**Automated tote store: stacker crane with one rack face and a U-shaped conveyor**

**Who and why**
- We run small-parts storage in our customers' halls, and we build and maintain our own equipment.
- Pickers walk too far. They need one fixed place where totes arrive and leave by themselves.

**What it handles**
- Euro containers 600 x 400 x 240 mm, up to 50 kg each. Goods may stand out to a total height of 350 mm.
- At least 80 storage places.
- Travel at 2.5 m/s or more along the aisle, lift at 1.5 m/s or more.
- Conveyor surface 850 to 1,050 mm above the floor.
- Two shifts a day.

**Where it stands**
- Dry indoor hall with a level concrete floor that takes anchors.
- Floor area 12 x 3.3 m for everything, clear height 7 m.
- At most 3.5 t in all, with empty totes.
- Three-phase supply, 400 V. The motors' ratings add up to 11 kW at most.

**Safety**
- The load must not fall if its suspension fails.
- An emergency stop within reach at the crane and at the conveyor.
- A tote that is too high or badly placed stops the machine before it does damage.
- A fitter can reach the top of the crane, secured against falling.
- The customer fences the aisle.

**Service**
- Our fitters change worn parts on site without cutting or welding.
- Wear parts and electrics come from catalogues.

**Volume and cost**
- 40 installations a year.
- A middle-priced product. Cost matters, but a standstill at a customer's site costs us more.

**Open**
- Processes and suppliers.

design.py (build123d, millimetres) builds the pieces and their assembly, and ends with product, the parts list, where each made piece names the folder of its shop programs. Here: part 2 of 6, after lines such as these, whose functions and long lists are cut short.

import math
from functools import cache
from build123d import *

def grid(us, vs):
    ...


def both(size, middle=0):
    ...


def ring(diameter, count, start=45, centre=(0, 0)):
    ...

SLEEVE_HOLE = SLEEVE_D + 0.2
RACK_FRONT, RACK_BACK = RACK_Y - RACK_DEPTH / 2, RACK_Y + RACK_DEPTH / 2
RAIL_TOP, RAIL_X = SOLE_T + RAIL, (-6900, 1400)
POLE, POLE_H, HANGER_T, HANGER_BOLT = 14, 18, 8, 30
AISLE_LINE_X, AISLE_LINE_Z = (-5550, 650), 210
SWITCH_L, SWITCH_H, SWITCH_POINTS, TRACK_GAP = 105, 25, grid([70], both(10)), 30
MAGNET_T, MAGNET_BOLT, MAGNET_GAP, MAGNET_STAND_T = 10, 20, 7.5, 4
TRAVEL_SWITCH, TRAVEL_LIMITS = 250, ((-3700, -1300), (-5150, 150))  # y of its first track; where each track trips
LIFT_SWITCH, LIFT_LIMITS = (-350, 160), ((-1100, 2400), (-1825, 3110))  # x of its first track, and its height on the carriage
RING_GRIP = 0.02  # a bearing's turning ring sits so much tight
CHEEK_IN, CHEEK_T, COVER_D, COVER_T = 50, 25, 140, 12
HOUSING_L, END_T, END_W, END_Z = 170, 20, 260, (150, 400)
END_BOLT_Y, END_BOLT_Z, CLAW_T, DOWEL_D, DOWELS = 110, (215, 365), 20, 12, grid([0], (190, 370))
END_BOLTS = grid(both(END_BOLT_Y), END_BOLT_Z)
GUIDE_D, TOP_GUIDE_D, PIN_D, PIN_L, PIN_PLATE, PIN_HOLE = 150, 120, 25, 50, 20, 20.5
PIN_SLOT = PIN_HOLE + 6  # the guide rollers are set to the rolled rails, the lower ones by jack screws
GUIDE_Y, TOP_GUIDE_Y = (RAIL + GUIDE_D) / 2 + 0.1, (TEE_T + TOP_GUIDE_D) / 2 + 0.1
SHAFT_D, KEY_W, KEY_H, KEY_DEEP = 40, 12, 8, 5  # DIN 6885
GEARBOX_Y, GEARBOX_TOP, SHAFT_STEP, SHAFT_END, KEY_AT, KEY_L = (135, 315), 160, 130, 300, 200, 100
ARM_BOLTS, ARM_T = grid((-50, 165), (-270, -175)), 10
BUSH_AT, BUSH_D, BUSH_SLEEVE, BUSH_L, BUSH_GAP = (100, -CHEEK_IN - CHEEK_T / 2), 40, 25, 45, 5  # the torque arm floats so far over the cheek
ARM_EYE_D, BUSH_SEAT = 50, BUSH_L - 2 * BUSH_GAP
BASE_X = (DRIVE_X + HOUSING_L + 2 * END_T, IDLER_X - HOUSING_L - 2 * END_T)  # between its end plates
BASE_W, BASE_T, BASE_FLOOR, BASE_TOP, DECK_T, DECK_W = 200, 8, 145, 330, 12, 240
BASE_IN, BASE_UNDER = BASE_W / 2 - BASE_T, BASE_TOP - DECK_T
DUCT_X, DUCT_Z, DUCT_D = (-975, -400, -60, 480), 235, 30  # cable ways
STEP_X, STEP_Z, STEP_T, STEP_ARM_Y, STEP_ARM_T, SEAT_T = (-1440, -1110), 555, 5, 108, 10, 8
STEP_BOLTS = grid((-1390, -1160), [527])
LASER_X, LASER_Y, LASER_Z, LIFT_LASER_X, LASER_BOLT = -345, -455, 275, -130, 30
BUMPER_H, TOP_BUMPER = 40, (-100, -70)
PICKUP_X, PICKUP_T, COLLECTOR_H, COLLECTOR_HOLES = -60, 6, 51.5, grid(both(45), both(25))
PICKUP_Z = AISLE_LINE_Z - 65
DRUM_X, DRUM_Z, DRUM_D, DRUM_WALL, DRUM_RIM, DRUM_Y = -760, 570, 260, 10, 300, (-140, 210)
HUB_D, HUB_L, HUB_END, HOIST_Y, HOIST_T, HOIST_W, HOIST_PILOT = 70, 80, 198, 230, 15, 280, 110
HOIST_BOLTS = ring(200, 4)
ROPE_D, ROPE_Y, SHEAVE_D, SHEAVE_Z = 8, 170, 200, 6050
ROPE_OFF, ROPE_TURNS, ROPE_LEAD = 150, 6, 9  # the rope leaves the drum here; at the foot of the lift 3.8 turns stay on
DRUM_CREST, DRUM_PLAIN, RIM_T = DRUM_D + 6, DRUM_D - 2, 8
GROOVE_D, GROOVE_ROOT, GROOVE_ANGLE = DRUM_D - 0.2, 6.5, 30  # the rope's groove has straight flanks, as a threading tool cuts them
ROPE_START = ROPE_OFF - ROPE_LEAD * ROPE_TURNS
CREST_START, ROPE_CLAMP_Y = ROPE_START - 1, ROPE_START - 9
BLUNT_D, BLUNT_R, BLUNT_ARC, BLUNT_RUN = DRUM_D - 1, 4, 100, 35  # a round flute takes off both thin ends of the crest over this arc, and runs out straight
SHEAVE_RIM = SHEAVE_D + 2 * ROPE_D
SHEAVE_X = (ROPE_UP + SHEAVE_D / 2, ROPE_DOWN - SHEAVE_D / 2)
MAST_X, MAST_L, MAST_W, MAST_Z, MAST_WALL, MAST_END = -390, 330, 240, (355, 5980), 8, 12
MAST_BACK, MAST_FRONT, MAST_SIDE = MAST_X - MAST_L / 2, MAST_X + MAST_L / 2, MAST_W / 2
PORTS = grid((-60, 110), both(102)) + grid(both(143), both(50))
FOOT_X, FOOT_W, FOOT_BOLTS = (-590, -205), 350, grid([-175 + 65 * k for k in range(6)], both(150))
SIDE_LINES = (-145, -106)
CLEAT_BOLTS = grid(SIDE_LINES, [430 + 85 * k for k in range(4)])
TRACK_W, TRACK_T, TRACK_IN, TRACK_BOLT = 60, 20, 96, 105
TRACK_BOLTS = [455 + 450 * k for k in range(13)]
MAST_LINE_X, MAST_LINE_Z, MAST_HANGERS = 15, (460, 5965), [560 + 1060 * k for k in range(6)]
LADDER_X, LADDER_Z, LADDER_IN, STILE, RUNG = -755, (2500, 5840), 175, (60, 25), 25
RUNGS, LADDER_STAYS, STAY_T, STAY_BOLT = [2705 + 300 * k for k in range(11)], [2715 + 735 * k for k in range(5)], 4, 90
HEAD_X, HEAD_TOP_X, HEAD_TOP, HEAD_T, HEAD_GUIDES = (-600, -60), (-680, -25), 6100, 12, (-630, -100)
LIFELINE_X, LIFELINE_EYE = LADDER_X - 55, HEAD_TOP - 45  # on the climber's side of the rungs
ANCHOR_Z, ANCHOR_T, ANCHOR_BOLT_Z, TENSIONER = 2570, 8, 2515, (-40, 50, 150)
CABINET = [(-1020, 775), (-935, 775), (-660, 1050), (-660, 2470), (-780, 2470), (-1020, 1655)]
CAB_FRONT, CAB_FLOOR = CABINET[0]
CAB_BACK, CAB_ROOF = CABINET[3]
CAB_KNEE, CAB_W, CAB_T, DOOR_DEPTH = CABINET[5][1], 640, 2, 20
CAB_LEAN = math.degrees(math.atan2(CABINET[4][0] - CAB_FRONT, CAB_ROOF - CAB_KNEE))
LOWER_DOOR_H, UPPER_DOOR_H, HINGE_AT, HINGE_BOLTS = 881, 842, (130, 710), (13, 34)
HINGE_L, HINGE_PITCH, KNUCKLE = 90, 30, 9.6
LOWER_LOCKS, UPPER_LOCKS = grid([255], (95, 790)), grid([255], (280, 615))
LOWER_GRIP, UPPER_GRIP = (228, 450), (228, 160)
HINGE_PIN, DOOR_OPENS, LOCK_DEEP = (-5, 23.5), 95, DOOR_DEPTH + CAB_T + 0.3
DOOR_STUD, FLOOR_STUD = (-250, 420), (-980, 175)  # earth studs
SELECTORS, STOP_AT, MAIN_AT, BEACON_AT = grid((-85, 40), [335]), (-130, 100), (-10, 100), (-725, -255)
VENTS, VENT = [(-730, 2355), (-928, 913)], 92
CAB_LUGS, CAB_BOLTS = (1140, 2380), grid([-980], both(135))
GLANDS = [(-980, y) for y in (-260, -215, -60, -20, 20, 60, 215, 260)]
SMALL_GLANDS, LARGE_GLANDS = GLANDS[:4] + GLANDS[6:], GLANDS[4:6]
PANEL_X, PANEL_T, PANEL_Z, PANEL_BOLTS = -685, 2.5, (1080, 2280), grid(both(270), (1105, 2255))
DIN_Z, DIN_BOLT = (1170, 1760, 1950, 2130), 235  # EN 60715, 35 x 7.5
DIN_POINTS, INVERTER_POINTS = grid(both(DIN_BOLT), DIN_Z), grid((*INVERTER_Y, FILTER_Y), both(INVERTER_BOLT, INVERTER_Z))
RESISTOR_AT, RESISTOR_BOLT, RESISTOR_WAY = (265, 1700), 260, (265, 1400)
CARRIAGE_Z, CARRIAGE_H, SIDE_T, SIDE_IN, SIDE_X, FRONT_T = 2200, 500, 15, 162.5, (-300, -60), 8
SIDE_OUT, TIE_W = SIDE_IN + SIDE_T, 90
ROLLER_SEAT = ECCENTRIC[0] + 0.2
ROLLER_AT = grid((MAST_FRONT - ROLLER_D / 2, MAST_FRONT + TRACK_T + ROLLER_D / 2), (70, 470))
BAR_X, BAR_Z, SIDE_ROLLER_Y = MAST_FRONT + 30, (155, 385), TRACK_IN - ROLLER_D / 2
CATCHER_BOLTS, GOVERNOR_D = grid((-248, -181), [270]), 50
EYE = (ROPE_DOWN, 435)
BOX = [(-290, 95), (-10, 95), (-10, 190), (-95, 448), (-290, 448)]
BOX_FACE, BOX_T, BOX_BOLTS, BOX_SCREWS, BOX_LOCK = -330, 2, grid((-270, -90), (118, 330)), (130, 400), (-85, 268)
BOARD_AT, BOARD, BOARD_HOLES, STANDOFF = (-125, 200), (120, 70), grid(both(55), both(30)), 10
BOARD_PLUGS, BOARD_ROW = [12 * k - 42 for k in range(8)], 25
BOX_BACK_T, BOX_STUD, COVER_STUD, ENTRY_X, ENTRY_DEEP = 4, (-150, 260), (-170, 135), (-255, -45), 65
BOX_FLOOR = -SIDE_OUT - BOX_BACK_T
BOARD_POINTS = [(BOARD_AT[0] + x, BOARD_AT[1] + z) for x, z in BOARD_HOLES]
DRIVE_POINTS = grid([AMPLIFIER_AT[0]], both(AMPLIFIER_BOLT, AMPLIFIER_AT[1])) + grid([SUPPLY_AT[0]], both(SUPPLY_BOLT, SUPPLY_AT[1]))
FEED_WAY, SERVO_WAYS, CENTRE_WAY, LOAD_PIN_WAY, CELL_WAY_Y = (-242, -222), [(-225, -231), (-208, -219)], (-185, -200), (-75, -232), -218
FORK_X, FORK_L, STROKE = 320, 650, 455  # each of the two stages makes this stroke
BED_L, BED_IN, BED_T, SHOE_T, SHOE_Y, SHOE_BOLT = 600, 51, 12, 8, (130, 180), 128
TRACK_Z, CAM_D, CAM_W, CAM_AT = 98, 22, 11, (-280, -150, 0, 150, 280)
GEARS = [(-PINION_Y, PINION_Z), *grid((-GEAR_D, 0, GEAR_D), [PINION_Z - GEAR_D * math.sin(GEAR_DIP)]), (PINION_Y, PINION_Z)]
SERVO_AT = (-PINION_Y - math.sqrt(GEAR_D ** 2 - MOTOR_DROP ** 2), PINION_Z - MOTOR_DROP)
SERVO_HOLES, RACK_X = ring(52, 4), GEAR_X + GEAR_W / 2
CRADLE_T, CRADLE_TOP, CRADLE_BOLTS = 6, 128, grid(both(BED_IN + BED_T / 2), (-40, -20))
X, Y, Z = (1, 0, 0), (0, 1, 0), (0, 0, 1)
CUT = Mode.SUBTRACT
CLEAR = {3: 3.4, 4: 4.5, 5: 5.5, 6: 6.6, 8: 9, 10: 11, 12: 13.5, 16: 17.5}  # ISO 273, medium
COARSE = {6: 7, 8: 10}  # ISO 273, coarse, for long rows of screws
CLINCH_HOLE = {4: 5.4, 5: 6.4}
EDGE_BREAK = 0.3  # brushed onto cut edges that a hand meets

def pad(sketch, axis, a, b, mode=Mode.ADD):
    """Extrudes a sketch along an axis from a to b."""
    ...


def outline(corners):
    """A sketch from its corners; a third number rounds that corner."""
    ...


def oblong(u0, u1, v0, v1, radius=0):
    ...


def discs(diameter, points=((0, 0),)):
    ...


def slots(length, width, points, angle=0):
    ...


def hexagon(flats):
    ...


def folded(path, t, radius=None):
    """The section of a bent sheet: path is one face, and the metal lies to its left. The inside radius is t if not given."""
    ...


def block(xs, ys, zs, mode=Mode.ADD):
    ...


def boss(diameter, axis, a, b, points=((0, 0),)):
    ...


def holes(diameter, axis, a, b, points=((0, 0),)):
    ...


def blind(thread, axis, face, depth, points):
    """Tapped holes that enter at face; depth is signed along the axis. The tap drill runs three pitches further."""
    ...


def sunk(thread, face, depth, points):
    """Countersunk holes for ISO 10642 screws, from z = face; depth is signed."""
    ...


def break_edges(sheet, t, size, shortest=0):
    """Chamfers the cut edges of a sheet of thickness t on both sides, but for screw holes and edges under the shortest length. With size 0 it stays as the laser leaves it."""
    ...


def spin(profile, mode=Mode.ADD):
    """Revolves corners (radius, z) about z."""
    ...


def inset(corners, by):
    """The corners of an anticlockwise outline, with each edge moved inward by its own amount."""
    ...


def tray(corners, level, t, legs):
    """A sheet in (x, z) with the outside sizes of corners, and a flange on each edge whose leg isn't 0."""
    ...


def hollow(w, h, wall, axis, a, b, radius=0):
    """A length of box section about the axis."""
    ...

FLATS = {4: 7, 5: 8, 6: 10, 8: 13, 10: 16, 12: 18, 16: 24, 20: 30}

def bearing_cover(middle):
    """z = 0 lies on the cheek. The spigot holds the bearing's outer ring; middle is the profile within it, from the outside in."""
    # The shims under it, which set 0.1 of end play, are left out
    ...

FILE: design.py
def make_seal_cover():
    """Takes a lip seal 50 x 65 x 8, DIN 3760."""
    with BuildPart() as p:
        bearing_cover([(33, COVER_T), (32.5, COVER_T - 0.5), (32.5, COVER_T - 8), (27, COVER_T - 8), (27, 1)])
    return p.part


def make_roller_pin():
    """For guide rollers and sheaves. Its shoulder lies at z = 0, and it ends in M20 x 1.5."""
    journal = PIN_D / 2 - 0.005
    with BuildPart() as p:
        spin([(0, -45), (9, -45), (10, -44), (10, 0), (journal - 0.5, 0), (journal, 0.5), (journal, PIN_L), (16.5, PIN_L), (16.5, PIN_L + 5.5), (16, PIN_L + 6), (0, PIN_L + 6)])
        blind(8, "z", PIN_L + 6, -16, [(0, 0)])
    return p.part


def make_guide_hub(d):
    """The core of a bought guide roller, with its bearings."""
    with BuildPart() as p:
        spin([(PIN_D / 2, 0), (19, 0), (19, 10), (d / 2 - 15, 10), (d / 2 - 15, PIN_L), (PIN_D / 2, PIN_L)])
    return p.part


def make_guide_tread(d):
    with BuildPart() as p:
        spin([(d / 2 - 15, 10), (d / 2 - 2, 10), (d / 2, 12), (d / 2, PIN_L - 2), (d / 2 - 2, PIN_L), (d / 2 - 15, PIN_L)])
    return p.part


def gearmotor(ys, cowl, length):
    """A helical-bevel gear case about the y axis, with its brake motor and encoder along +x."""
    middle, rise = sum(ys) / 2, 55
    outer = max(ys, key=abs)
    pad(oblong(-90, 205, -105, GEARBOX_TOP, 14), "y", *ys)
    for pocket in ((-70, -20, 95, 140), (95, 160, 85, 140), (95, 160, -85, -30)):
        pad(oblong(*pocket, 8), "y", outer, outer - math.copysign(14, outer), CUT)
    boss(cowl, "x", 205, 250, [(middle, rise)])
    boss(cowl - 36, "x", 250, 455, [(middle, rise)])
    with Locations(Location((352.5, middle, rise), (0, 90, 0))):
        with PolarLocations(cowl / 2 - 13, 20):
            Box(16, 4, 205)  # cooling fins
    boss(cowl, "x", 455, length - 20, [(middle, rise)])
    with Locations(Location((length - 10, middle, rise), (0, 90, 0))):
        Cone(cowl / 2, cowl / 2 - 18, 20)
    pad(oblong(262, 400, *both(52, middle), 10), "z", rise + cowl / 2 - 30, rise + cowl / 2 + 45)  # terminal box


def make_travel_gearmotor():
    """The origin is the wheel's middle."""
    with BuildPart() as p:
        gearmotor([-y for y in GEARBOX_Y], 190, 645)
        holes(55.2, "y", -GEARBOX_Y[1], 0)
        holes(10, "z", GEARBOX_TOP - 20, GEARBOX_TOP, ARM_BOLTS)
    return p.part


def make_hollow_shaft():
    """The travel gearmotor's output, with its end disc."""
    face = GEARBOX_Y[1] + 0.5
    with BuildPart() as p:
        spin([(SHAFT_D / 2, SHAFT_STEP), (27.5, SHAFT_STEP), (27.5, face), (55, face), (55, face + 4), (32, face + 4), (32, face + 9.5),
              (CLEAR[12] / 2, face + 9.5), (CLEAR[12] / 2, SHAFT_END), (SHAFT_D / 2, SHAFT_END)])
        block((0, SHAFT_D / 2 + 3.3), both(KEY_W / 2), (SHAFT_STEP, SHAFT_END), CUT)
    return p.part


def make_torque_arm():
    """Screwed to the gear case. It bears on the wheel's cheek through one rubber bush, so that the gearmotor can follow its shaft."""
    x, y = BUSH_AT
    with BuildPart() as p:
        pad(outline([(-75, -295, 10), (190, -295, 10), (190, -150, 10), (x + 45, -135), (x + 35, y + 32, 28), (x - 45, y + 32, 28), (-10, -150), (-75, -150, 10)]), "z", 0, ARM_T)
        holes(CLEAR[10], "z", 0, ARM_T, ARM_BOLTS)
        holes(BUSH_D, "z", 0, ARM_T, [BUSH_AT])
    return p.part


def make_arm_eye():
    """Welded on the torque arm over a mandrel. With the arm's hole it seats the bush on its whole length"""
    bore, outside = BUSH_D / 2, ARM_EYE_D / 2
    with BuildPart() as p:
        spin([(bore, ARM_T), (outside, ARM_T), (outside, BUSH_SEAT), (bore + 1, BUSH_SEAT), (bore, BUSH_SEAT - 1)])
    return p.part


def make_arm_bush():
    """Rubber, bonded to its sleeve, and 2% over its hole"""
    bore, seat = BUSH_SLEEVE / 2, 0.51 * BUSH_D
    with BuildPart() as p:
        spin([(bore, 0), (seat, 0), (seat, BUSH_SEAT), (seat + 3, BUSH_SEAT), (seat + 3, BUSH_SEAT + 3), (bore, BUSH_SEAT + 3)])
    return p.part


# ======================================================================= Base: a welded box with four ribs

def make_base_bottom():
    with BuildPart() as p:
        block(BASE_X, both(BASE_IN), (0, BASE_T))
        holes(12, "z", 0, BASE_T, grid(DUCT_X, [0]))  # drains
    return p.part


def make_base_side(broken=EDGE_BREAK):
    with BuildPart() as p:
        block(BASE_X, (0, BASE_T), (RAIL_TOP + 5, BASE_UNDER))
        holes(DUCT_D, "y", 0, BASE_T, grid(DUCT_X, [DUCT_Z]))
        break_edges(p, BASE_T, broken)
    return p.part


def make_base_rib():
    low = BASE_FLOOR + BASE_T
    with BuildPart() as p:
        pad(outline([(-BASE_IN + 12, low), (BASE_IN - 12, low), (BASE_IN, low + 12), (BASE_IN, BASE_UNDER), (-BASE_IN, BASE_UNDER), (-BASE_IN, low + 12)]), "x", *both(BASE_T / 2))
        holes(90, "x", *both(BASE_T), [(0, DUCT_Z)])
    return p.part


def make_base_gusset():
    """Carries the top plate where the mast's bolts pull on it, in line with a rib"""
    side, edge = BASE_W / 2, FOOT_W / 2 - 4
    with BuildPart() as p:
        pad(outline([(side, BASE_UNDER - 10), (side, 200), (side + 12, 200), (edge, BASE_UNDER - 15), (edge, BASE_UNDER), (side + 10, BASE_UNDER)]), "x", *both(BASE_T / 2))
    return p.part


def make_base_top(broken=EDGE_BREAK):
    """Widens under the mast, and further on the far side under the hoist."""
    edge, wide, hoist, front = DECK_W / 2, FOOT_W / 2, both(HOIST_W / 2, DRUM_X), FOOT_X[1] + 10
    with BuildPart() as p:
        pad(outline([(BASE_X[0], -edge), (FOOT_X[0], -edge, 10), (FOOT_X[0], -wide, 10), (front, -wide, 10), (front, -edge, 10), (BASE_X[1], -edge),
                     (BASE_X[1], edge), (front, edge, 10), (front, wide, 10), (hoist[1] + 10, wide, 10), (hoist[1] + 10, HOIST_Y + 15, 10),
                     (hoist[0] - 10, HOIST_Y + 15, 10), (hoist[0] - 10, edge, 10), (BASE_X[0], edge)]), "z", -DECK_T, 0)
        holes(CLEAR[16], "z", -DECK_T, 0, [(MAST_X + x, y) for x, y in FOOT_BOLTS])
        pad(slots(150, 40, [(GLANDS[0][0], 0)], 90), "z", -DECK_T, 0, CUT)  # cable way
        holes(16, "z", -DECK_T, 0, [(LIFT_LASER_X, 55)])
        holes(8, "z", -DECK_T, 0, [(0, 0)])
        holes(5, "z", -DECK_T, 0, grid(both(LASER_BOLT, LIFT_LASER_X), [0]))
        break_edges(p, DECK_T, broken)
    return p.part


def make_base_end():
    with BuildPart() as p:
        pad(oblong(*both(END_W / 2), RAIL_TOP + 5, END_Z[1], 8), "x", 0, END_T)
        holes(16, "x", 0, END_T, END_BOLTS)
        holes(DOWEL_D, "x", 0, END_T, DOWELS)
    return p.part


def make_hoist_plate():
    """The origin is the drum's axis"""
    half, low = HOIST_W / 2, BASE_TOP - DRUM_Z
    with BuildPart() as p:
        pad(outline([(-half, low), (half, low), (half, half, 100), (-half, half, 100)]), "y", -HOIST_T, 0)
        holes(HOIST_PILOT, "y", -HOIST_T, 0)
        holes(CLEAR[12], "y", -HOIST_T, 0, HOIST_BOLTS)
    return p.part


def make_hoist_gusset():
    with BuildPart() as p:
        pad(outline([(-130, 0), (-12, 0), (0, 12), (0, 130), (-15, 130), (-130, 15)]), "x", -5, 5)
    return p.part


def make_step_arm(broken=EDGE_BREAK):
    """Stands on the base, carries the step, and rises to the cabinet's floor."""
    top, under = STEP_Z - 12, CAB_FLOOR - SEAT_T
    with BuildPart() as p:
        pad(outline([(BASE_X[0] + 10, BASE_TOP), (BASE_X[0] + 75, BASE_TOP), (-1000, 480, 40), (-1040, 570, 40), (-945, under), (-1012, under), (STEP_X[1] - 5, top + 15), (STEP_X[1] - 5, top),
                     (STEP_X[0] + 20, top, 5), (STEP_X[0] + 20, top - 36, 5), (-1110, 490, 40), (BASE_X[0] + 10, 425, 30)]), "y", 0, STEP_ARM_T)
        holes(8, "y", 0, STEP_ARM_T, STEP_BOLTS)
        break_edges(p, STEP_ARM_T, broken)
    return p.part


def make_cabinet_seat():
    with BuildPart() as p:
        pad(oblong(CAB_FRONT, CABINET[1][0], -155, 155, 5), "z", -SEAT_T, 0)
        pad(oblong(*both(22, GLANDS[0][0]), -85, 85, 10), "z", -SEAT_T, 0, CUT)
        holes(8, "z", -SEAT_T, 0, CAB_BOLTS)
    return p.part


def make_step(broken=EDGE_BREAK):
    half = STEP_ARM_Y + STEP_ARM_T + STEP_T
    with BuildPart() as p:
        pad(folded([(half, STEP_Z - 48), (half, STEP_Z), (-half, STEP_Z), (-half, STEP_Z - 48)], STEP_T, 6), "x", STEP_X[0], STEP_X[1] - 10)
        for lean in both(1):
            tread = [(STEP_X[0] + 35 + 42 * i, -84 + 42 * k) for i in range(7) for k in range(5) if (-1) ** (i + k) == lean]
            pad(slots(30, 7, tread, 45 * lean), "z", STEP_Z - STEP_T, STEP_Z, CUT)
        holes(CLEAR[8], "y", -half, half, STEP_BOLTS)
        break_edges(p, STEP_T, broken)
    return p.part


def make_laser_arm(broken=EDGE_BREAK):
    with BuildPart() as p:
        pad(outline([(-BASE_W / 2, LASER_Z + 25), (LASER_Y - 45, LASER_Z + 25, 8), (LASER_Y - 45, LASER_Z - 20, 8), (-BASE_W / 2, LASER_Z - 35)]), "x", -8, 0)
        holes(5, "x", -8, 0, grid(both(LASER_BOLT, LASER_Y), [LASER_Z]))
        break_edges(p, 8, broken)
    return p.part


def make_laser_strut():
    """Braces the laser's arm against the base."""
    with BuildPart() as p:
        pad(outline([(70, -BASE_W / 2), (0, -350), (0, -405), (95, -BASE_W / 2)]), "z", 0, 8)
    return p.part


def make_laser():
    """A rangefinder that looks along +z."""
    with BuildPart() as p:
        pad(oblong(*both(LASER_BOLT + 8), -19, 19, 4), "z", 0, 5)
        pad(oblong(-21, 21, -19, 19, 4), "z", 5, 58)
        boss(26, "z", 58, 62)
        holes(CLEAR[5], "z", 0, 5, grid(both(LASER_BOLT), [0]))
    return p.part


def make_pickup_bracket():
    """Holds the collector against the aisle's conductor line, and the travel's limit switch"""
    face = RACK_FRONT - COLLECTOR_H
    with BuildPart() as p:
        pad(folded([(BASE_W / 2, PICKUP_Z), (face, PICKUP_Z), (face, PICKUP_Z + 130)], PICKUP_T), "x", -45, 45)
        holes(CLEAR[5], "y", face - PICKUP_T, face, [(y, AISLE_LINE_Z + x) for x, y in COLLECTOR_HOLES])
        holes(CLEAR[5], "z", PICKUP_Z, PICKUP_Z + PICKUP_T, [(y, TRAVEL_SWITCH + x) for x, y in SWITCH_POINTS])
    return p.part


def make_bumper():
    """Rubber, with an M8 stud."""
    with BuildPart() as p:
        spin([(0, -10), (4, -10), (4, 0), (25, 0), (25, BUMPER_H - 8, 6), (18, BUMPER_H), (0, BUMPER_H)])
    return p.part


# ======================================================================= Hoist
# The drum's pieces lie along z, which is the product's y.

def make_hoist_gearmotor():
    """The origin is the middle of its flange"""
    with BuildPart() as p:
        gearmotor((15, 180), 200, 680)
        boss(240, "y", 0, 15)
        boss(HOIST_PILOT - 0.05, "y", -4, 0)
        holes(50.2, "y", -4, 150)
        holes(12, "y", 0, 25, HOIST_BOLTS)
    return p.part


def make_hoist_shaft():
    end = HUB_END - HUB_L + 1
    with BuildPart() as p:
        boss(50, "z", HUB_END, HOIST_Y + 149.9)
        boss(SHAFT_D - 0.02, "z", end, HUB_END)
        pad(slots(63, KEY_W, [(0, HUB_END - HUB_L / 2)], 90), "x", SHAFT_D / 2 - KEY_DEEP, SHAFT_D, CUT)
        holes(12, "z", end, end + 32)
    return p.part


def rope_coil(section, start):
    """One left-hand turn of a section in (radius, z), from z = start."""
    with BuildPart() as coil:
        with BuildLine() as path:
            Helix(ROPE_LEAD, ROPE_LEAD, (DRUM_D + ROPE_D) / 2, center=(0, 0, start), lefthand=True)
        sweep(Pos(0, 0, start) * Plane.XZ.from_local_coords(section.face()), path.line, is_frenet=True)
    return coil.part


def crest_ends():
    """The z and the angle of the middle of each flute, where the groove's crest runs out in a face."""
    half = (ROPE_LEAD - GROOVE_ROOT) / 2
    return [(face + inward * half, (180 + 360 * (ROPE_START - face) / ROPE_LEAD) % 360) for face, inward in ((CREST_START, 1), (DRUM_Y[1] - RIM_T, -1))]


def flute_path(angle):
    """The middle line of a flute at that angle: a run-out, the arc, a run-out."""
    with BuildLine() as path:
        arc = CenterArc((0, 0), BLUNT_D / 2 + BLUNT_R, angle - BLUNT_ARC / 2, BLUNT_ARC)
        Line(arc @ 0 - (arc % 0) * BLUNT_RUN, arc @ 0)
        Line(arc @ 1, arc @ 1 + (arc % 1) * BLUNT_RUN)
    return path.wire()


def crest_flute(z, angle):
    path = Pos(0, 0, z) * flute_path(angle)
    with BuildPart() as flute:
        with BuildSketch(Plane(path @ 0, x_dir=Z, z_dir=path % 0)):
            Circle(BLUNT_R)
        sweep(path=path)
    return flute.part


def make_drum_barrel():
    """A helical groove lays the rope in one layer."""
    low, high, bore = DRUM_Y[0] + RIM_T, DRUM_Y[1] - RIM_T, DRUM_D / 2 - DRUM_WALL
    root, over = GROOVE_D / 2, DRUM_CREST / 2 + 0.3
    mouth = GROOVE_ROOT / 2 + (over - root) * math.tan(math.radians(GROOVE_ANGLE / 2))
    groove = outline([(root, -GROOVE_ROOT / 2), (over, -mouth), (over, mouth), (root, GROOVE_ROOT / 2)])
    with BuildPart() as p:
        spin([(bore, low), (DRUM_PLAIN / 2, low), (DRUM_PLAIN / 2, CREST_START), (DRUM_CREST / 2, CREST_START), (DRUM_CREST / 2, high), (bore, high)])
        for turn in range(-1, math.ceil((high + mouth - ROPE_START) / ROPE_LEAD)):
            add(rope_coil(groove, ROPE_START + turn * ROPE_LEAD), mode=CUT)
        for z, angle in crest_ends():
            add(crest_flute(z, angle), mode=CUT)
        holes(8, "y", *both(DRUM_D), [(0, ROPE_CLAMP_Y)])  # for the rope's two clamps
    return p.part


def make_drum_rim(broken=EDGE_BREAK):
    with BuildPart() as p:
        boss(DRUM_RIM, "z", 0, RIM_T)
        holes(DRUM_D - 2 * DRUM_WALL - 8, "z", 0, RIM_T)
        break_edges(p, RIM_T, broken)
    return p.part


def make_drum_web():
    with BuildPart() as p:
        boss(DRUM_D - 2 * DRUM_WALL - 0.4, "z", 0, 12)
        holes(HUB_D + 0.4, "z", 0, 12)
        holes(36, "z", 0, 12, ring(156, 4))
    return p.part


def make_drum_hub():
    bore, outside = SHAFT_D / 2, HUB_D / 2
    with BuildPart() as p:
        spin([(bore + 1, 0), (outside - 1, 0), (outside, 1), (outside, HUB_L - 1), (outside - 1, HUB_L), (bore + 1, HUB_L), (bore, HUB_L - 1), (bore, 1)])
        block((0, bore + 3.3), both(KEY_W / 2), (0, HUB_L), CUT)
    return p.part


def make_drum_washer():
    with BuildPart() as p:
        boss(60, "z", 0, 6)
        holes(CLEAR[12], "z", 0, 6)
    return p.part


def make_rope_turns():
    """The rope that lies in the drum's groove."""
    with BuildPart() as p:
        for turn in range(ROPE_TURNS):
            add(rope_coil(discs(ROPE_D, [((DRUM_D + ROPE_D) / 2, 0)]), ROPE_START + turn * ROPE_LEAD))
    return p.part


def make_rope_clamp():
    """Its heel stands on the drum's plain part at z = 0, and its toe, toward +y, presses the rope's first turn"""
    toe = (DRUM_D - DRUM_PLAIN) / 2 + ROPE_D
    with BuildPart() as p:
        pad(outline([(-20, 0), (-10, 0), (-10, toe), (20, toe), (20, 2 * ROPE_D), (-20, 2 * ROPE_D)]), "x", -12, 12)
        holes(CLEAR[8], "z", 0, 2 * ROPE_D)
    return p.part


def make_sheave():
    """Two bearings 6205 sit against the shoulder in its middle."""
    root, rim, seat = (SHEAVE_D - ROPE_D) / 2, SHEAVE_RIM / 2, (52 - RING_GRIP) / 2
    half = [(23, 5), (seat, 5), (seat, 19.5), (seat + 0.5, 20), (45, 20), (45, 11), (rim, 11), (rim, 4.25), (root, 4.25, 4.2)]
    with BuildPart() as p:
        spin(half + [(c[0], -c[1], *c[2:]) for c in half[::-1]])
    return p.part


def make_sheave_spacer():
    with BuildPart() as p:
        boss(32, "z", 0, 10)
        holes(PIN_D + 0.2, "z", 0, 10)
    return p.part


def make_sheave_guard():
    """A disc, with a tab over the groove that keeps the rope in."""
    t, reach = 3, SHEAVE_RIM / 2 + 6
    with BuildPart() as p:
        boss(2 * reach - 6, "y", 0, t)
        block(both(60), (0, t), (reach - 4 * t, reach), CUT)
        pad(folded([(t, reach - 4 * t - 1), (t, reach), (-40, reach)], t), "x", -32, 32)
        holes(CLEAR[8], "y", 0, t)
    return p.part


# ======================================================================= Mast
# The origin is on the floor under its middle.

def mast_section():
    """An extrusion of two chambers, with eight screw ports and shallow grooves."""
    l, w = MAST_L / 2, MAST_W / 2
    with BuildSketch() as section:
        RectangleRounded(MAST_L, MAST_W, 3)
        with Locations((-(l - MAST_END + 3) / 2, 0), ((l - MAST_END + 3) / 2, 0)):
            RectangleRounded(l - MAST_END - 3, MAST_W - 2 * MAST_WALL, 3, mode=CUT)
        with Locations(*PORTS):
            Circle(13)
            Circle(5.1, mode=CUT)
        with Locations(*grid((-128, -84, 92), both(w))):
            Rectangle(10, 6, mode=CUT)
        with Locations(*grid(both(l), both(25))):
            Rectangle(8, 12, mode=CUT)
    return section.sketch


def lift_magnets():
    x, z = LIFT_SWITCH
    return [(x + k * TRACK_GAP, CARRIAGE_Z + z + lift) for k, lifts in enumerate(LIFT_LIMITS) for lift in lifts]


def make_mast():
    l, w = MAST_L / 2, MAST_W / 2
    lugs = grid(SIDE_LINES, [z + dz for z in CAB_LUGS for dz in both(55)])
    with BuildPart() as p:
        pad(mast_section(), "z", *MAST_Z)
        holes(12, "z", MAST_Z[0], MAST_Z[0] + 42, PORTS)
        holes(12, "z", MAST_Z[1] - 42, MAST_Z[1], PORTS)
        holes(8, "x", l - MAST_END - 1, l, grid(both(TRACK_BOLT), TRACK_BOLTS))
        holes(8, "x", -l, -l + MAST_END + 1, grid(both(STAY_BOLT), [ANCHOR_BOLT_Z, *LADDER_STAYS]))
        holes(5, "y", w - MAST_WALL - 1, w, [(x - MAST_X, z + dz) for x, z in lift_magnets() for dz in both(MAGNET_BOLT)])
        holes(8, "y", w - MAST_WALL - 1, w, CLEAT_BOLTS + lugs)
        holes(8, "y", -w, -w + MAST_WALL + 1, CLEAT_BOLTS + lugs + grid(both(HANGER_BOLT, MAST_LINE_X), MAST_HANGERS))
    return p.part


def make_mast_foot():
    with BuildPart() as p:
        pad(oblong(FOOT_X[0] - MAST_X, FOOT_X[1] - MAST_X, *both(FOOT_W / 2), 10), "z", BASE_TOP, MAST_Z[0])
        holes(CLEAR[16], "z", BASE_TOP, MAST_Z[0], FOOT_BOLTS)
        sunk(12, BASE_TOP, MAST_Z[0] - BASE_TOP, PORTS)
    return p.part


def make_mast_cleat():
    with BuildPart() as p:
        pad(outline([(-162, MAST_Z[0]), (-88, MAST_Z[0]), (-88, 730, 8), (-162, 730, 8)]), "y", 0, 8)
        holes(CLEAR[8], "y", 0, 8, CLEAT_BOLTS)
    return p.part


def make_lift_rail():
    """Bright flat bar. y = 0 is its inner edge."""
    with BuildPart() as p:
        block(both(TRACK_T / 2), (0, TRACK_W), (MAST_Z[0] + 5, MAST_Z[1] - 5))
        holes(COARSE[8], "x", *both(TRACK_T), grid([TRACK_BOLT - TRACK_IN], TRACK_BOLTS))
    return p.part


def make_stile():
    with BuildPart() as p:
        hollow(*STILE, 2.5, "z", *LADDER_Z)
        holes(SLEEVE_HOLE, "y", *both(STILE[1]), grid([0], [z - 45 for z in LADDER_STAYS]))
    return p.part


def make_rung():
    with BuildPart() as p:
        hollow(RUNG, RUNG, 3, "y", *both(LADDER_IN))
    return p.part


def make_ladder_stay(broken=EDGE_BREAK):
    """Its back lies on the mast at x = 0, and the hoist rope runs up inside its far knee."""
    half, reach = LADDER_IN + STILE[1] + STAY_T, LADDER_X - MAST_BACK
    with BuildPart() as p:
        pad(folded([(reach - 35, -half), (-60, -half), (0, -MAST_SIDE), (0, MAST_SIDE), (-60, half), (reach - 35, half)], STAY_T, 5), "z", -65, 18)
        holes(CLEAR[8], "x", -STAY_T, 0, grid(both(STAY_BOLT), [0]))
        holes(CLEAR[8], "y", -half, half, [(reach, -45)])
        break_edges(p, STAY_T, broken)
    return p.part


def make_lifeline_anchor():
    """Screwed to the mast's back under the ladder"""
    tip, half = LIFELINE_X - 25, STAY_BOLT + 15
    with BuildPart() as p:
        pad(folded([(MAST_BACK, ANCHOR_BOLT_Z - 18), (MAST_BACK, ANCHOR_Z), (tip, ANCHOR_Z)], ANCHOR_T, 12), "y", -half, half)
        for side in both(1):
            pad(outline([(tip, 25 * side), (MAST_BACK - 45, half * side), (tip, half * side)]), "z", ANCHOR_Z - ANCHOR_T, ANCHOR_Z, CUT)
        holes(CLEAR[8], "x", MAST_BACK - ANCHOR_T, MAST_BACK, grid(both(STAY_BOLT), [ANCHOR_BOLT_Z]))
        holes(CLEAR[12], "z", ANCHOR_Z - ANCHOR_T, ANCHOR_Z, [(LIFELINE_X, 0)])
    return p.part


def make_lifeline_tensioner():
    """A threaded terminal, swaged on the line. z = 0 is the anchor's top"""
    end, neck, top = TENSIONER
    with BuildPart() as p:
        spin([(0, end), (6, end), (6, neck), (8, neck + 4), (8, top - 6), (5, top), (0, top)])
    return p.part


# ======================================================================= Mast head

def make_head_floor():
    with BuildPart() as p:
        block(HEAD_X, both(MAST_SIDE), (0, HEAD_T))
        holes(CLEAR[12], "z", 0, HEAD_T, [(MAST_X + x, y) for x, y in PORTS])
        holes(8, "z", 0, HEAD_T, [TOP_BUMPER])
    return p.part


def head_side(t):
    pad(outline([(HEAD_X[0] - 10, MAST_Z[1]), (HEAD_X[1] + 5, MAST_Z[1]), (HEAD_TOP_X[1], HEAD_TOP - 30), (HEAD_TOP_X[1], HEAD_TOP), (HEAD_TOP_X[0], HEAD_TOP), (HEAD_TOP_X[0], HEAD_TOP - 20)]), "y", 0, t)


def make_head_near_side(broken=EDGE_BREAK):
    with BuildPart() as p:
        head_side(8)
        holes(46, "y", 0, 8, grid((-427, -351, -275), [MAST_Z[1] + 58]))
        pad(slots(40, 10, grid((-215, -195), [MAST_Z[1] + 65]), 90), "y", 0, 8, CUT)
        break_edges(p, 8, broken)
    return p.part


def make_head_far_side(broken=EDGE_BREAK):
    with BuildPart() as p:
        head_side(PIN_PLATE)
        holes(PIN_HOLE, "y", 0, PIN_PLATE, grid(SHEAVE_X, [SHEAVE_Z]))
        break_edges(p, PIN_PLATE, broken)
    return p.part


def make_roller_pad():
    with BuildPart() as p:
        block(both(45), both(MAST_SIDE), (-PIN_PLATE, 0))
        pad(slots(PIN_SLOT, PIN_HOLE, grid([0], both(TOP_GUIDE_Y)), 90), "z", -PIN_PLATE, 0, CUT)
    return p.part


def make_lifeline_arm():
    top = HEAD_TOP - PIN_PLATE
    with BuildPart() as p:
        pad(outline([(-850, top, 5), (-850, top - 22, 5), (-725, MAST_Z[1] - 10, 30), (HEAD_X[0], MAST_Z[1]), (HEAD_X[0], top)]), "y", -6, 6)
        holes(14, "y", -6, 6, [(LIFELINE_X, LIFELINE_EYE)])
    return p.part


# ======================================================================= Cabinet

def make_cabinet_shell():
    """Floor, slope, back and roof in one sheet."""
    half = CAB_W / 2 - CAB_T
    with BuildPart() as p:
        pad(folded(CABINET[:5], CAB_T), "y", -half, half)
        holes(16.5, "z", CAB_FLOOR, CAB_FLOOR + CAB_T, SMALL_GLANDS)
        holes(25.5, "z", CAB_FLOOR, CAB_FLOOR + CAB_T, LARGE_GLANDS)
        holes(CLEAR[8], "z", CAB_FLOOR, CAB_FLOOR + CAB_T, CAB_BOLTS)
        holes(22.5, "z", CAB_ROOF - CAB_T, CAB_ROOF, [BEACON_AT])
        holes(6, "z", CAB_FLOOR, CAB_FLOOR + CAB_T, [FLOOR_STUD])
        holes(CLINCH_HOLE[4], "x", CAB_BACK - CAB_T, CAB_BACK, grid([RESISTOR_AT[0]], both(RESISTOR_BOLT, RESISTOR_AT[1])))
        holes(14, "x", CAB_BACK - CAB_T, CAB_BACK, [RESISTOR_WAY])
    return p.part


def door_places():
    """Of the lower and the upper door."""
    turn = Rot(0, 0, -90)
    return [Pos(CAB_FRONT - DOOR_DEPTH, 0, CAB_FLOOR) * turn, Pos(CAB_FRONT, 0, CAB_KNEE) * Rot(0, CAB_LEAN, 0) * Pos(-DOOR_DEPTH, 0, 4) * turn]


def make_cabinet_near_side(broken=EDGE_BREAK):
    with BuildPart() as p:
        tray(CABINET, 0, CAB_T, (0, 0, 0, 0, 24, 24))
        for x, z in VENTS:
            block(both(VENT / 2, x), (0, CAB_T), both(VENT / 2, z), CUT)
        break_edges(p, CAB_T, broken, shortest=30)
    return p.part


def make_cabinet_far_side(broken=EDGE_BREAK):
    hinges = [(door * Pos(0, HINGE_BOLTS[1], z + dz)).position for door in door_places() for z in HINGE_AT for dz in both(HINGE_PITCH)]
    with BuildPart() as p:
        tray(CABINET, 0, CAB_T, (0, 0, 0, 0, -24, -24))
        holes(CLINCH_HOLE[4], "y", -CAB_T, 0, [(at.X, at.Z) for at in hinges])
        break_edges(p, CAB_T, broken, shortest=30)
    return p.part


def make_cabinet_lug():
    """Welded to the cabinet's back, screwed to the mast's side."""
    with BuildPart() as p:
        pad(outline([(CAB_BACK - MAST_X, -80), (-85, -80, 8), (-85, 80, 8), (CAB_BACK - MAST_X, 80)]), "y", 0, 5)
        holes(CLEAR[8], "y", 0, 5, grid(SIDE_LINES, both(55)))
    return p.part


def door(height, controls, grip):
    """Its face lies at y = 0, and its hinges are on -x."""
    half = CAB_W / 2
    tray([(-half, 0), (half, 0), (half, height), (-half, height)], 0, CAB_T, [DOOR_DEPTH] * 4)
    holes(22.5, "y", 0, CAB_T, controls)
    holes(6, "y", 0, CAB_T, [DOOR_STUD])
    holes(CLINCH_HOLE[4], "y", 0, CAB_T, grid([grip[0]], both(48, grip[1])))
    holes(CLINCH_HOLE[4], "x", -half, CAB_T - half, grid([HINGE_BOLTS[0]], [z + dz for z in HINGE_AT for dz in both(HINGE_PITCH)]))


def make_lower_door(broken=EDGE_BREAK):
    with BuildPart() as p:
        door(LOWER_DOOR_H, LOWER_LOCKS, LOWER_GRIP)
        break_edges(p, CAB_T, broken, shortest=30)
    return p.part


def make_upper_door(broken=EDGE_BREAK):
    with BuildPart() as p:
        door(UPPER_DOOR_H, UPPER_LOCKS + SELECTORS + [STOP_AT, MAIN_AT], UPPER_GRIP)
        break_edges(p, CAB_T, broken, shortest=30)
    return p.part


def make_door_seal():
    """A wedge on the lower door's top flange. The upper door's lower flange shuts on it, and squeezes it by 1."""
    flange = [(door_places()[0].inverse() * door_places()[1] * Pos(0, y, 1)).position for y in (2 * CAB_T, DOOR_DEPTH - 2)]
    with BuildPart() as p:
        pad(outline([*[(at.Y, at.Z) for at in flange], *[(at.Y, LOWER_DOOR_H) for at in flange[::-1]]]), "x", *both(CAB_W / 2 - 3 * CAB_T))
    return p.part


def make_hinge_leaf():
    """The cabinet's half of a friction hinge, with its pin. It lies on x = 0, and y = 0 is the door's face."""
    pin, end, gap = HINGE_PIN[1], HINGE_L / 2, HINGE_L / 4
    with BuildPart() as p:
        pad(oblong(pin + 5.5, 43, -end, end, 3), "x", -4, 0)
        for side in both(1):
            block((-4, -1), (pin, pin + 6), (gap * side, (end - 3) * side))
            boss(KNUCKLE, "z", gap * side, end * side, [HINGE_PIN])
        boss(6, "z", -gap, gap, [HINGE_PIN])
        holes(CLEAR[4], "x", -4, 0, grid([HINGE_BOLTS[1]], both(HINGE_PITCH)))
    return p.part


def make_hinge_wing():
    """The door's half, whose knuckle grips the pin."""
    pin, end, gap = HINGE_PIN[1], HINGE_L / 2, HINGE_L / 4 - 0.1
    with BuildPart() as p:
        pad(oblong(4, pin - 5.5, -end, end, 3), "x", -4, 0)
        block((-4, -1), (pin - 6, pin), both(gap))
        boss(KNUCKLE, "z", -gap, gap, [HINGE_PIN])
        holes(6, "z", -gap, gap, [HINGE_PIN])
        holes(CLEAR[4], "x", -4, 0, grid([HINGE_BOLTS[0]], both(HINGE_PITCH)))
    return p.part


def make_door_grip():
    with BuildPart() as p:
        pad(oblong(-22, 22, -60, 60, 6), "y", -4, 0)
        pad(oblong(-18, 18, -38, 38, 6), "y", -16, -4)
        pad(oblong(-18, 10, -30, 30), "y", -12, -4, CUT)
        holes(CLEAR[4], "y", -4, 0, grid([0], both(48)))
    return p.part


def panel_neck(deep):
    """What lies behind the panel of a 22.5 mm control (IEC 60947-5-1): an M22 x 1.5 neck and its block."""
    boss(22, "z", -14, 0)
    boss(19, "z", -deep, -14)


def make_lock():
    with BuildPart() as p:
        panel_neck(LOCK_DEEP - 0.1)
        spin([(0, 0), (14, 0), (14, 3), (12, 5), (0, 5)])
        holes(10.1, "z", -LOCK_DEEP, 0)
        holes(16.2, "z", 0, 5)
    return p.part


def make_lock_spindle():
    with BuildPart() as p:
        boss(10, "z", -LOCK_DEEP, 0.1)
        boss(16, "z", 0.1, 4.5)
        block(both(1), both(6), (2, 5), CUT)
        holes(5, "z", -LOCK_DEEP, 10 - LOCK_DEEP)
    return p.part


def make_lock_cam():
    """Reaches 11 behind the flange of the cabinet's side, on a ramp at each edge"""
    with BuildPart() as p:
        pad(outline([(-10, -3), (10, -3), (10, -1.5), (5, 0), (-5, 0), (-10, -1.5)]), "x", -10, 52)
        holes(CLEAR[5], "z", -3, 0)
    return p.part


def make_earth_lug():
    """A ring terminal, with its barrel toward +x"""
    with BuildPart() as p:
        boss(12, "z", 0, 1)
        block((4, 20), both(3), (0, 1))
        block((10, 20), both(3), (1, 5))
        holes(6.4, "z", 0, 1)
    return p.part


def make_selector():
    with BuildPart() as p:
        panel_neck(45)
        boss(30, "z", 0, 9)
        pad(oblong(-4, 4, -15, 15, 3), "z", 9, 24)
    return p.part

def make_stop_button():
    with BuildPart() as p:
        panel_neck(50)
        spin([(0, 0), (30, 0), (30, 2), (14, 2), (14, 22), (21, 24), (21, 32, 5), (10, 37), (0, 37)])
    return p.part


def make_main_switch():
    with BuildPart() as p:
        panel_neck(70)
        pad(oblong(-32, 32, -32, 32, 6), "z", 0, 8)
        boss(46, "z", 8, 18)
        pad(oblong(-6, 6, -30, 30, 4), "z", 18, 34)
    return p.part


def make_beacon_foot():
    with BuildPart() as p:
        panel_neck(18)
        boss(68, "z", 0, 150)
    return p.part


def make_beacon_tier(high):
    with BuildPart() as p:
        spin([(0, 0), (32, 0), (34, 3), (34, high - 3), (32, high), (0, high)])
    return p.part


def make_locknut(d, flats):
    with BuildPart() as p:
        pad(hexagon(flats), "z", 0, 5)
        holes(d, "z", 0, 5)
    return p.part


def make_filter_fan():
    """Snaps into a square cut-out; its louvres look along +z."""
    body = VENT / 2 - 0.2
    with BuildPart() as p:
        pad(oblong(-56, 56, -56, 56, 5), "z", 0, 6)
        for k in range(7):
            block(both(42), both(3, -36 + 12 * k), (2, 6), CUT)
        block(both(body), both(body), (-38, 0))
        for side in both(1):
            pad(outline([(side * body, -CAB_T - 0.05), (side * (body + 0.7), -CAB_T - 0.05), (side * body, -8)]), "y", -10, 10)
        block(both(body - 2), both(body - 2), (-38, -1), CUT)
        boss(40, "z", -34, -1)
    return p.part


def make_gland():  # M16
    with BuildPart() as p:
        boss(16, "z", -8, 0)
        pad(hexagon(19), "z", 0, 5.5)
        spin([(0, 5.5), (10.6, 5.5), (10.6, 20), (7.6, 25), (0, 25)])
        holes(11, "z", -8, 25)
    return p.part


def make_large_gland():  # M25
    with BuildPart() as p:
        boss(25, "z", -8, 0)
        pad(hexagon(30), "z", 0, 6)
        spin([(0, 6), (15, 6), (15, 24), (11.5, 31), (0, 31)])
        holes(17, "z", -8, 31)
    return p.part


def make_panel_boss():
    with BuildPart() as p:
        boss(25, "z", 0, CAB_BACK - CAB_T - PANEL_X)
        holes(8, "z", 0, CAB_BACK - PANEL_X)
    return p.part


def make_mounting_plate():
    with BuildPart() as p:
        pad(oblong(-290, 290, *PANEL_Z, 5), "x", -PANEL_T, 0)
        holes(CLEAR[8], "x", -PANEL_T, 0, PANEL_BOLTS)
        holes(CLINCH_HOLE[5], "x", -PANEL_T, 0, DIN_POINTS + INVERTER_POINTS)
    return p.part


def make_din_rail():
    """EN 60715. It lies on z = 0, along y."""
    with BuildPart() as p:
        pad(outline([(-13.5, 0), (13.5, 0), (13.5, 6.5), (17.5, 6.5), (17.5, 7.5), (12.5, 7.5), (12.5, 1), (-12.5, 1), (-12.5, 7.5), (-17.5, 7.5), (-17.5, 6.5), (-13.5, 6.5)]), "y", *both(DIN_BOLT + 15))
        holes(CLEAR[5], "z", 0, 1, grid([0], both(DIN_BOLT)))
    return p.part


def make_rail_device(width, high, deep, poles):
    """A housing that clips on such a rail, with a row of terminals above and below its nose."""
    with BuildPart() as p:
        block(both(high / 2), both(width / 2), (4, 0.7 * deep))
        block(both(0.28 * high), both(width / 2), (0.7 * deep, deep))
        block(both(17.5), both(width / 2), (4, 7.5), CUT)
        holes(4, "z", 0.7 * deep - 6, deep, grid(both(0.39 * high), [width * ((k + 0.5) / poles - 0.5) for k in range(poles)]))
    return p.part


def make_drive_case(width, bolt, deep, thread):
    """An inverter, filter or supply: a finned back with a lug at each end, and a front with its terminals. It stands on z = 0, along x."""
    with BuildPart() as p:
        block(both(bolt + 10), both(width / 2), (0, 3))
        block(both(bolt - 12), both(width / 2), (3, deep))
        for y in (-width / 4, 0, width / 4):
            block(both(bolt), both(width / 14, y), (10, deep / 3), CUT)
        block((bolt - 12, 0.6 * bolt), both(width / 2 - 6), (deep - 18, deep), CUT)
        block(both(bolt / 5, -bolt / 3), both(width / 4), (deep, deep + 3))
        holes(CLEAR[thread], "z", 0, 3, grid(both(bolt), [0]))
    return p.part


def make_braking_resistor():
    """An element in a slotted cage, whose closed floor shields the wall. Two feet hold it 25 off z = 0; it lies along x"""
    end, half, floor, top = RESISTOR_BOLT - 15, 45, 25, 115
    with BuildPart() as p:
        block(both(end), both(half), (floor, top))
        block(both(end - 1), both(half - 1), (floor + 1, top - 1), CUT)
        pad(slots(60, 7, [(20 * k, 0) for k in range(-11, 12)], 90), "z", top - 1, top, CUT)
        pad(slots(60, 7, grid((-24, -8, 8, 24), [(floor + top) / 2]), 90), "x", -end, end, CUT)
        boss(40, "x", 1 - end, end - 1, [(0, (floor + top) / 2)])
        for side in both(1):
            block((side * (end - 2), side * end), both(half), (0, floor))
            block((side * end, side * (RESISTOR_BOLT + 10)), both(half), (0, 3))
        holes(CLEAR[4], "z", 0, 3, grid(both(RESISTOR_BOLT), [0]))
    return p.part


# ======================================================================= Carriage

def carriage_side(ear=()):
    back, front = SIDE_X
    end = FORK_X + SHOE_BOLT + 22
    pad(outline([(back, 30, 10), (-110, 30, 60), (90, -70, 60), (end - 50, -70, 20), (end, -40, 10), (end, 0), (90, 0, 30), (45, 40, 10), (front, 90, 40),
                 *ear, (front, CARRIAGE_H), (back, CARRIAGE_H, 10)]), "y", *both(SIDE_T / 2))
    holes(ROLLER_SEAT, "y", *both(SIDE_T), ROLLER_AT[2:])
    for (x, z), way in zip(ROLLER_AT, (-1, 1)):  # the rear rollers slide out along the mast
        pad(slots(ROLLER_SEAT + 100, ROLLER_SEAT, [(x, z + 50 * way)], 90), "y", *both(SIDE_T), CUT)
    blind(8, "z", 0, -20, grid(both(SHOE_BOLT, FORK_X), [0]))


def make_carriage_near_side(broken=EDGE_BREAK):
    with BuildPart() as p:
        carriage_side()
        holes(6, "y", *both(SIDE_T), BOX_BOLTS)
        holes(7, "y", *both(SIDE_T), DRIVE_POINTS + BOARD_POINTS)  # room for the tips of the box's screws
        break_edges(p, SIDE_T, broken)
    return p.part


def make_carriage_far_side(broken=EDGE_BREAK):
    """The rope pulls on its ear."""
    x, z = EYE
    with BuildPart() as p:
        carriage_side([(SIDE_X[1], z - 90, 20), (x + 28, z - 25, 20), (x + 28, z + 28, 20), (SIDE_X[1], z + 28, 8)])
        holes(CLEAR[16], "y", *both(SIDE_T), [EYE])
        holes(CLEAR[10], "y", *both(SIDE_T), CATCHER_BOLTS)
        holes(CLEAR[5], "y", *both(SIDE_T), [(LIFT_SWITCH[0] + u, LIFT_SWITCH[1] + v) for u, v in SWITCH_POINTS])
        break_edges(p, SIDE_T, broken)
    return p.part


def make_carriage_front():
    with BuildPart() as p:
        block((-FRONT_T, 0), both(SIDE_IN), (30, CARRIAGE_H - 10))
        holes(26, "x", -FRONT_T, 0, grid(both(SIDE_ROLLER_Y), BAR_Z))  # to reach the rollers' studs
    return p.part


def make_carriage_tie():
    """One at the top and one at the foot; each meets a bumper."""
    with BuildPart() as p:
        block((0, TIE_W), both(SIDE_IN), (0, 10))
    return p.part


def make_lift_reflector():
    """Foil for the laser that looks up from the base"""
    with BuildPart() as p:
        block(both(20), both(20), (-1, 0))
    return p.part


def make_roller_bar():
    """Its slots open toward the carriage's nearer end, so that the side rollers slide out along the mast"""
    with BuildPart() as p:
        block((0, SIDE_T), both(SIDE_IN), (-25, 45))
        pad(slots(ROLLER_SEAT + 100, ROLLER_SEAT, grid(both(SIDE_ROLLER_Y), [-50]), 90), "x", 0, SIDE_T, CUT)
    return p.part


def make_collector_plate():
    with BuildPart() as p:
        pad(outline([(-85, -105, 6), (SIDE_X[0] - MAST_X - MAST_LINE_X, -105), (SIDE_X[0] - MAST_X - MAST_LINE_X, 105), (-85, 105, 6)]), "y", -6, 0)
        holes(CLEAR[5], "y", -6, 0, COLLECTOR_HOLES)
    return p.part


def make_safety_gear():
    """Straddles the far rail. Its governor's wheel runs on the rail's back, and at 2 m/s downward throws in the wedge and its switch"""
    wheel = (MAST_FRONT - GOVERNOR_D / 2, 370)
    with BuildPart() as p:
        pad(oblong(-262, -167, 215, 325, 6), "y", MAST_SIDE + 8, SIDE_IN)
        pad(oblong(*both(15, wheel[0]), 300, wheel[1] + 15, 6), "y", SIDE_IN - 12, SIDE_IN)
        block((MAST_FRONT - 2, MAST_FRONT + TRACK_T + 2), (0, TRACK_IN + TRACK_W + 1.5), (0, CARRIAGE_H), CUT)
        boss(GOVERNOR_D, "y", MAST_SIDE + 8, SIDE_IN - 14, [wheel])
        boss(16, "y", SIDE_IN - 14, SIDE_IN - 12, [wheel])
        holes(10, "y", SIDE_IN - 20, SIDE_IN, CATCHER_BOLTS)
    return p.part


def make_rope_socket():
    """A wedge socket, EN 13411-6. The origin is its pin."""
    with BuildPart() as p:
        pad(outline([(-20, -20, 15), (20, -20, 15), (20, 55), (10, 105), (-10, 105), (-20, 55)]), "y", -18, 18)
        block(both(21), both(SIDE_T / 2 + 0.5), (-21, 36), CUT)
        holes(16.5, "y", -18, 18)
        holes(ROPE_D + 1, "z", 50, 105)
    return p.part


def make_load_pin():
    """Weighs the rope's pull. Its contact opens over 2.4 kN and under 0.5 kN. z = 0 lies under its head"""
    with BuildPart() as p:
        boss(16, "z", -60, 0)
        pad(hexagon(FLATS[16]), "z", 0, 10)
        boss(22, "z", 10, 28)
    return p.part


def make_box_back():
    """Lies on y = 0, inside the cover."""
    t = BOX_BACK_T
    with BuildPart() as p:
        tray(inset(BOX, [BOX_T + gap for gap in (1, 0.1, 8, 1, 0.1)]), 0, t, (0, -26, 0, 0, -26))
        holes(CLEAR[6], "y", -t, 0, BOX_BOLTS)
        holes(4, "y", -t, 0, DRIVE_POINTS)
        holes(3, "y", -t, 0, BOARD_POINTS)
        holes(6, "y", -t, 0, [BOX_STUD])
        holes(4, "x", BOX[0][0], BOX[0][0] + 10, grid([-17], BOX_SCREWS))
        holes(4, "x", BOX[1][0] - 10, BOX[1][0], [(-17, BOX_SCREWS[0])])
    return p.part


def make_box_cover(broken=EDGE_BREAK):
    """Its face lies at y = 0. Three screws hold it, so its lock has no cam"""
    deep = -BOX_FACE - SIDE_OUT
    with BuildPart() as p:
        tray(BOX, 0, BOX_T, [deep] * 5)
        holes(22.5, "y", 0, BOX_T, [BOX_LOCK])
        holes(6, "y", 0, BOX_T, [COVER_STUD])
        holes(CLEAR[4], "x", BOX[0][0], BOX[0][0] + BOX_T, grid([deep - 17], BOX_SCREWS))
        holes(CLEAR[4], "x", BOX[1][0] - BOX_T, BOX[1][0], [(deep - 17, BOX_SCREWS[0])])
        pad(oblong(*ENTRY_X, deep - ENTRY_DEEP, deep + 10, 6), "z", BOX[0][1], BOX[0][1] + BOX_T, CUT)  # for the cable entry
        break_edges(p, BOX_T, broken, shortest=30)
    return p.part


def make_cable_entry():
    """Rubber. It grips the box's cables, and shuts the cover's notch against fingers"""
    zs = (BOX[0][1] - 2, BOX[0][1] + 16)
    with BuildPart() as p:
        pad(outline([(ENTRY_X[0], BOX_FLOOR), (ENTRY_X[0], -SIDE_OUT - ENTRY_DEEP, 6), (ENTRY_X[1], -SIDE_OUT - ENTRY_DEEP, 6), (ENTRY_X[1], BOX_FLOOR)]), "z", *zs)
        for d, ways in ((7, [FEED_WAY]), (6, SERVO_WAYS), (4, [CENTRE_WAY, LOAD_PIN_WAY, *grid([BOARD_AT[0] + x for x in BOARD_PLUGS], [CELL_WAY_Y])])):
            holes(d, "z", *zs, ways)
    return p.part


def make_sensor_board():
    """Fuses the carriage's 24 V and hands it to eight photocells"""
    with BuildPart() as p:
        block(both(BOARD[0] / 2), both(BOARD[1] / 2), (0, 1.6))
        holes(3.2, "z", 0, 1.6, BOARD_HOLES)
    return p.part


def make_standoff():
    with BuildPart() as p:
        pad(hexagon(5.5), "z", 0, STANDOFF)
        boss(3, "z", -6, 0)
        holes(3, "z", 2.5, STANDOFF)
    return p.part


# ======================================================================= Telescopic fork

def bed_cheek():
    """Along y, from x = 0 to its thickness."""
    end, lobe, top = BED_L / 2, SHOE_Y[1] + 3, TRACK_Z + 12
    pad(outline([(-end, -50), (-lobe, -50, 10), (-lobe, SHOE_T), (lobe, SHOE_T), (lobe, -50, 10), (end, -50), (end, top, 8), (-end, top, 8)]), "x", 0, BED_T)
    holes(10, "x", 0, BED_T, grid(CAM_AT, [TRACK_Z]))  # M10 x 1
    for side in both(1):
        blind(6, "y", side * end, -side * 14, [(BED_T / 2, z) for _, z in CRADLE_BOLTS[:2]])


def make_drive_cheek():
    with BuildPart() as p:
        bed_cheek()
        holes(12, "x", 0, BED_T, GEARS)
        holes(40, "x", 0, BED_T, [SERVO_AT])
        holes(CLEAR[5], "x", 0, BED_T, [(SERVO_AT[0] + y, SERVO_AT[1] + z) for y, z in SERVO_HOLES])
    return p.part


def make_plain_cheek(broken=EDGE_BREAK):
    with BuildPart() as p:
        bed_cheek()
        holes(62, "x", 0, BED_T, [SERVO_AT])  # to reach the gearbox's screws
        break_edges(p, BED_T, broken)
    return p.part
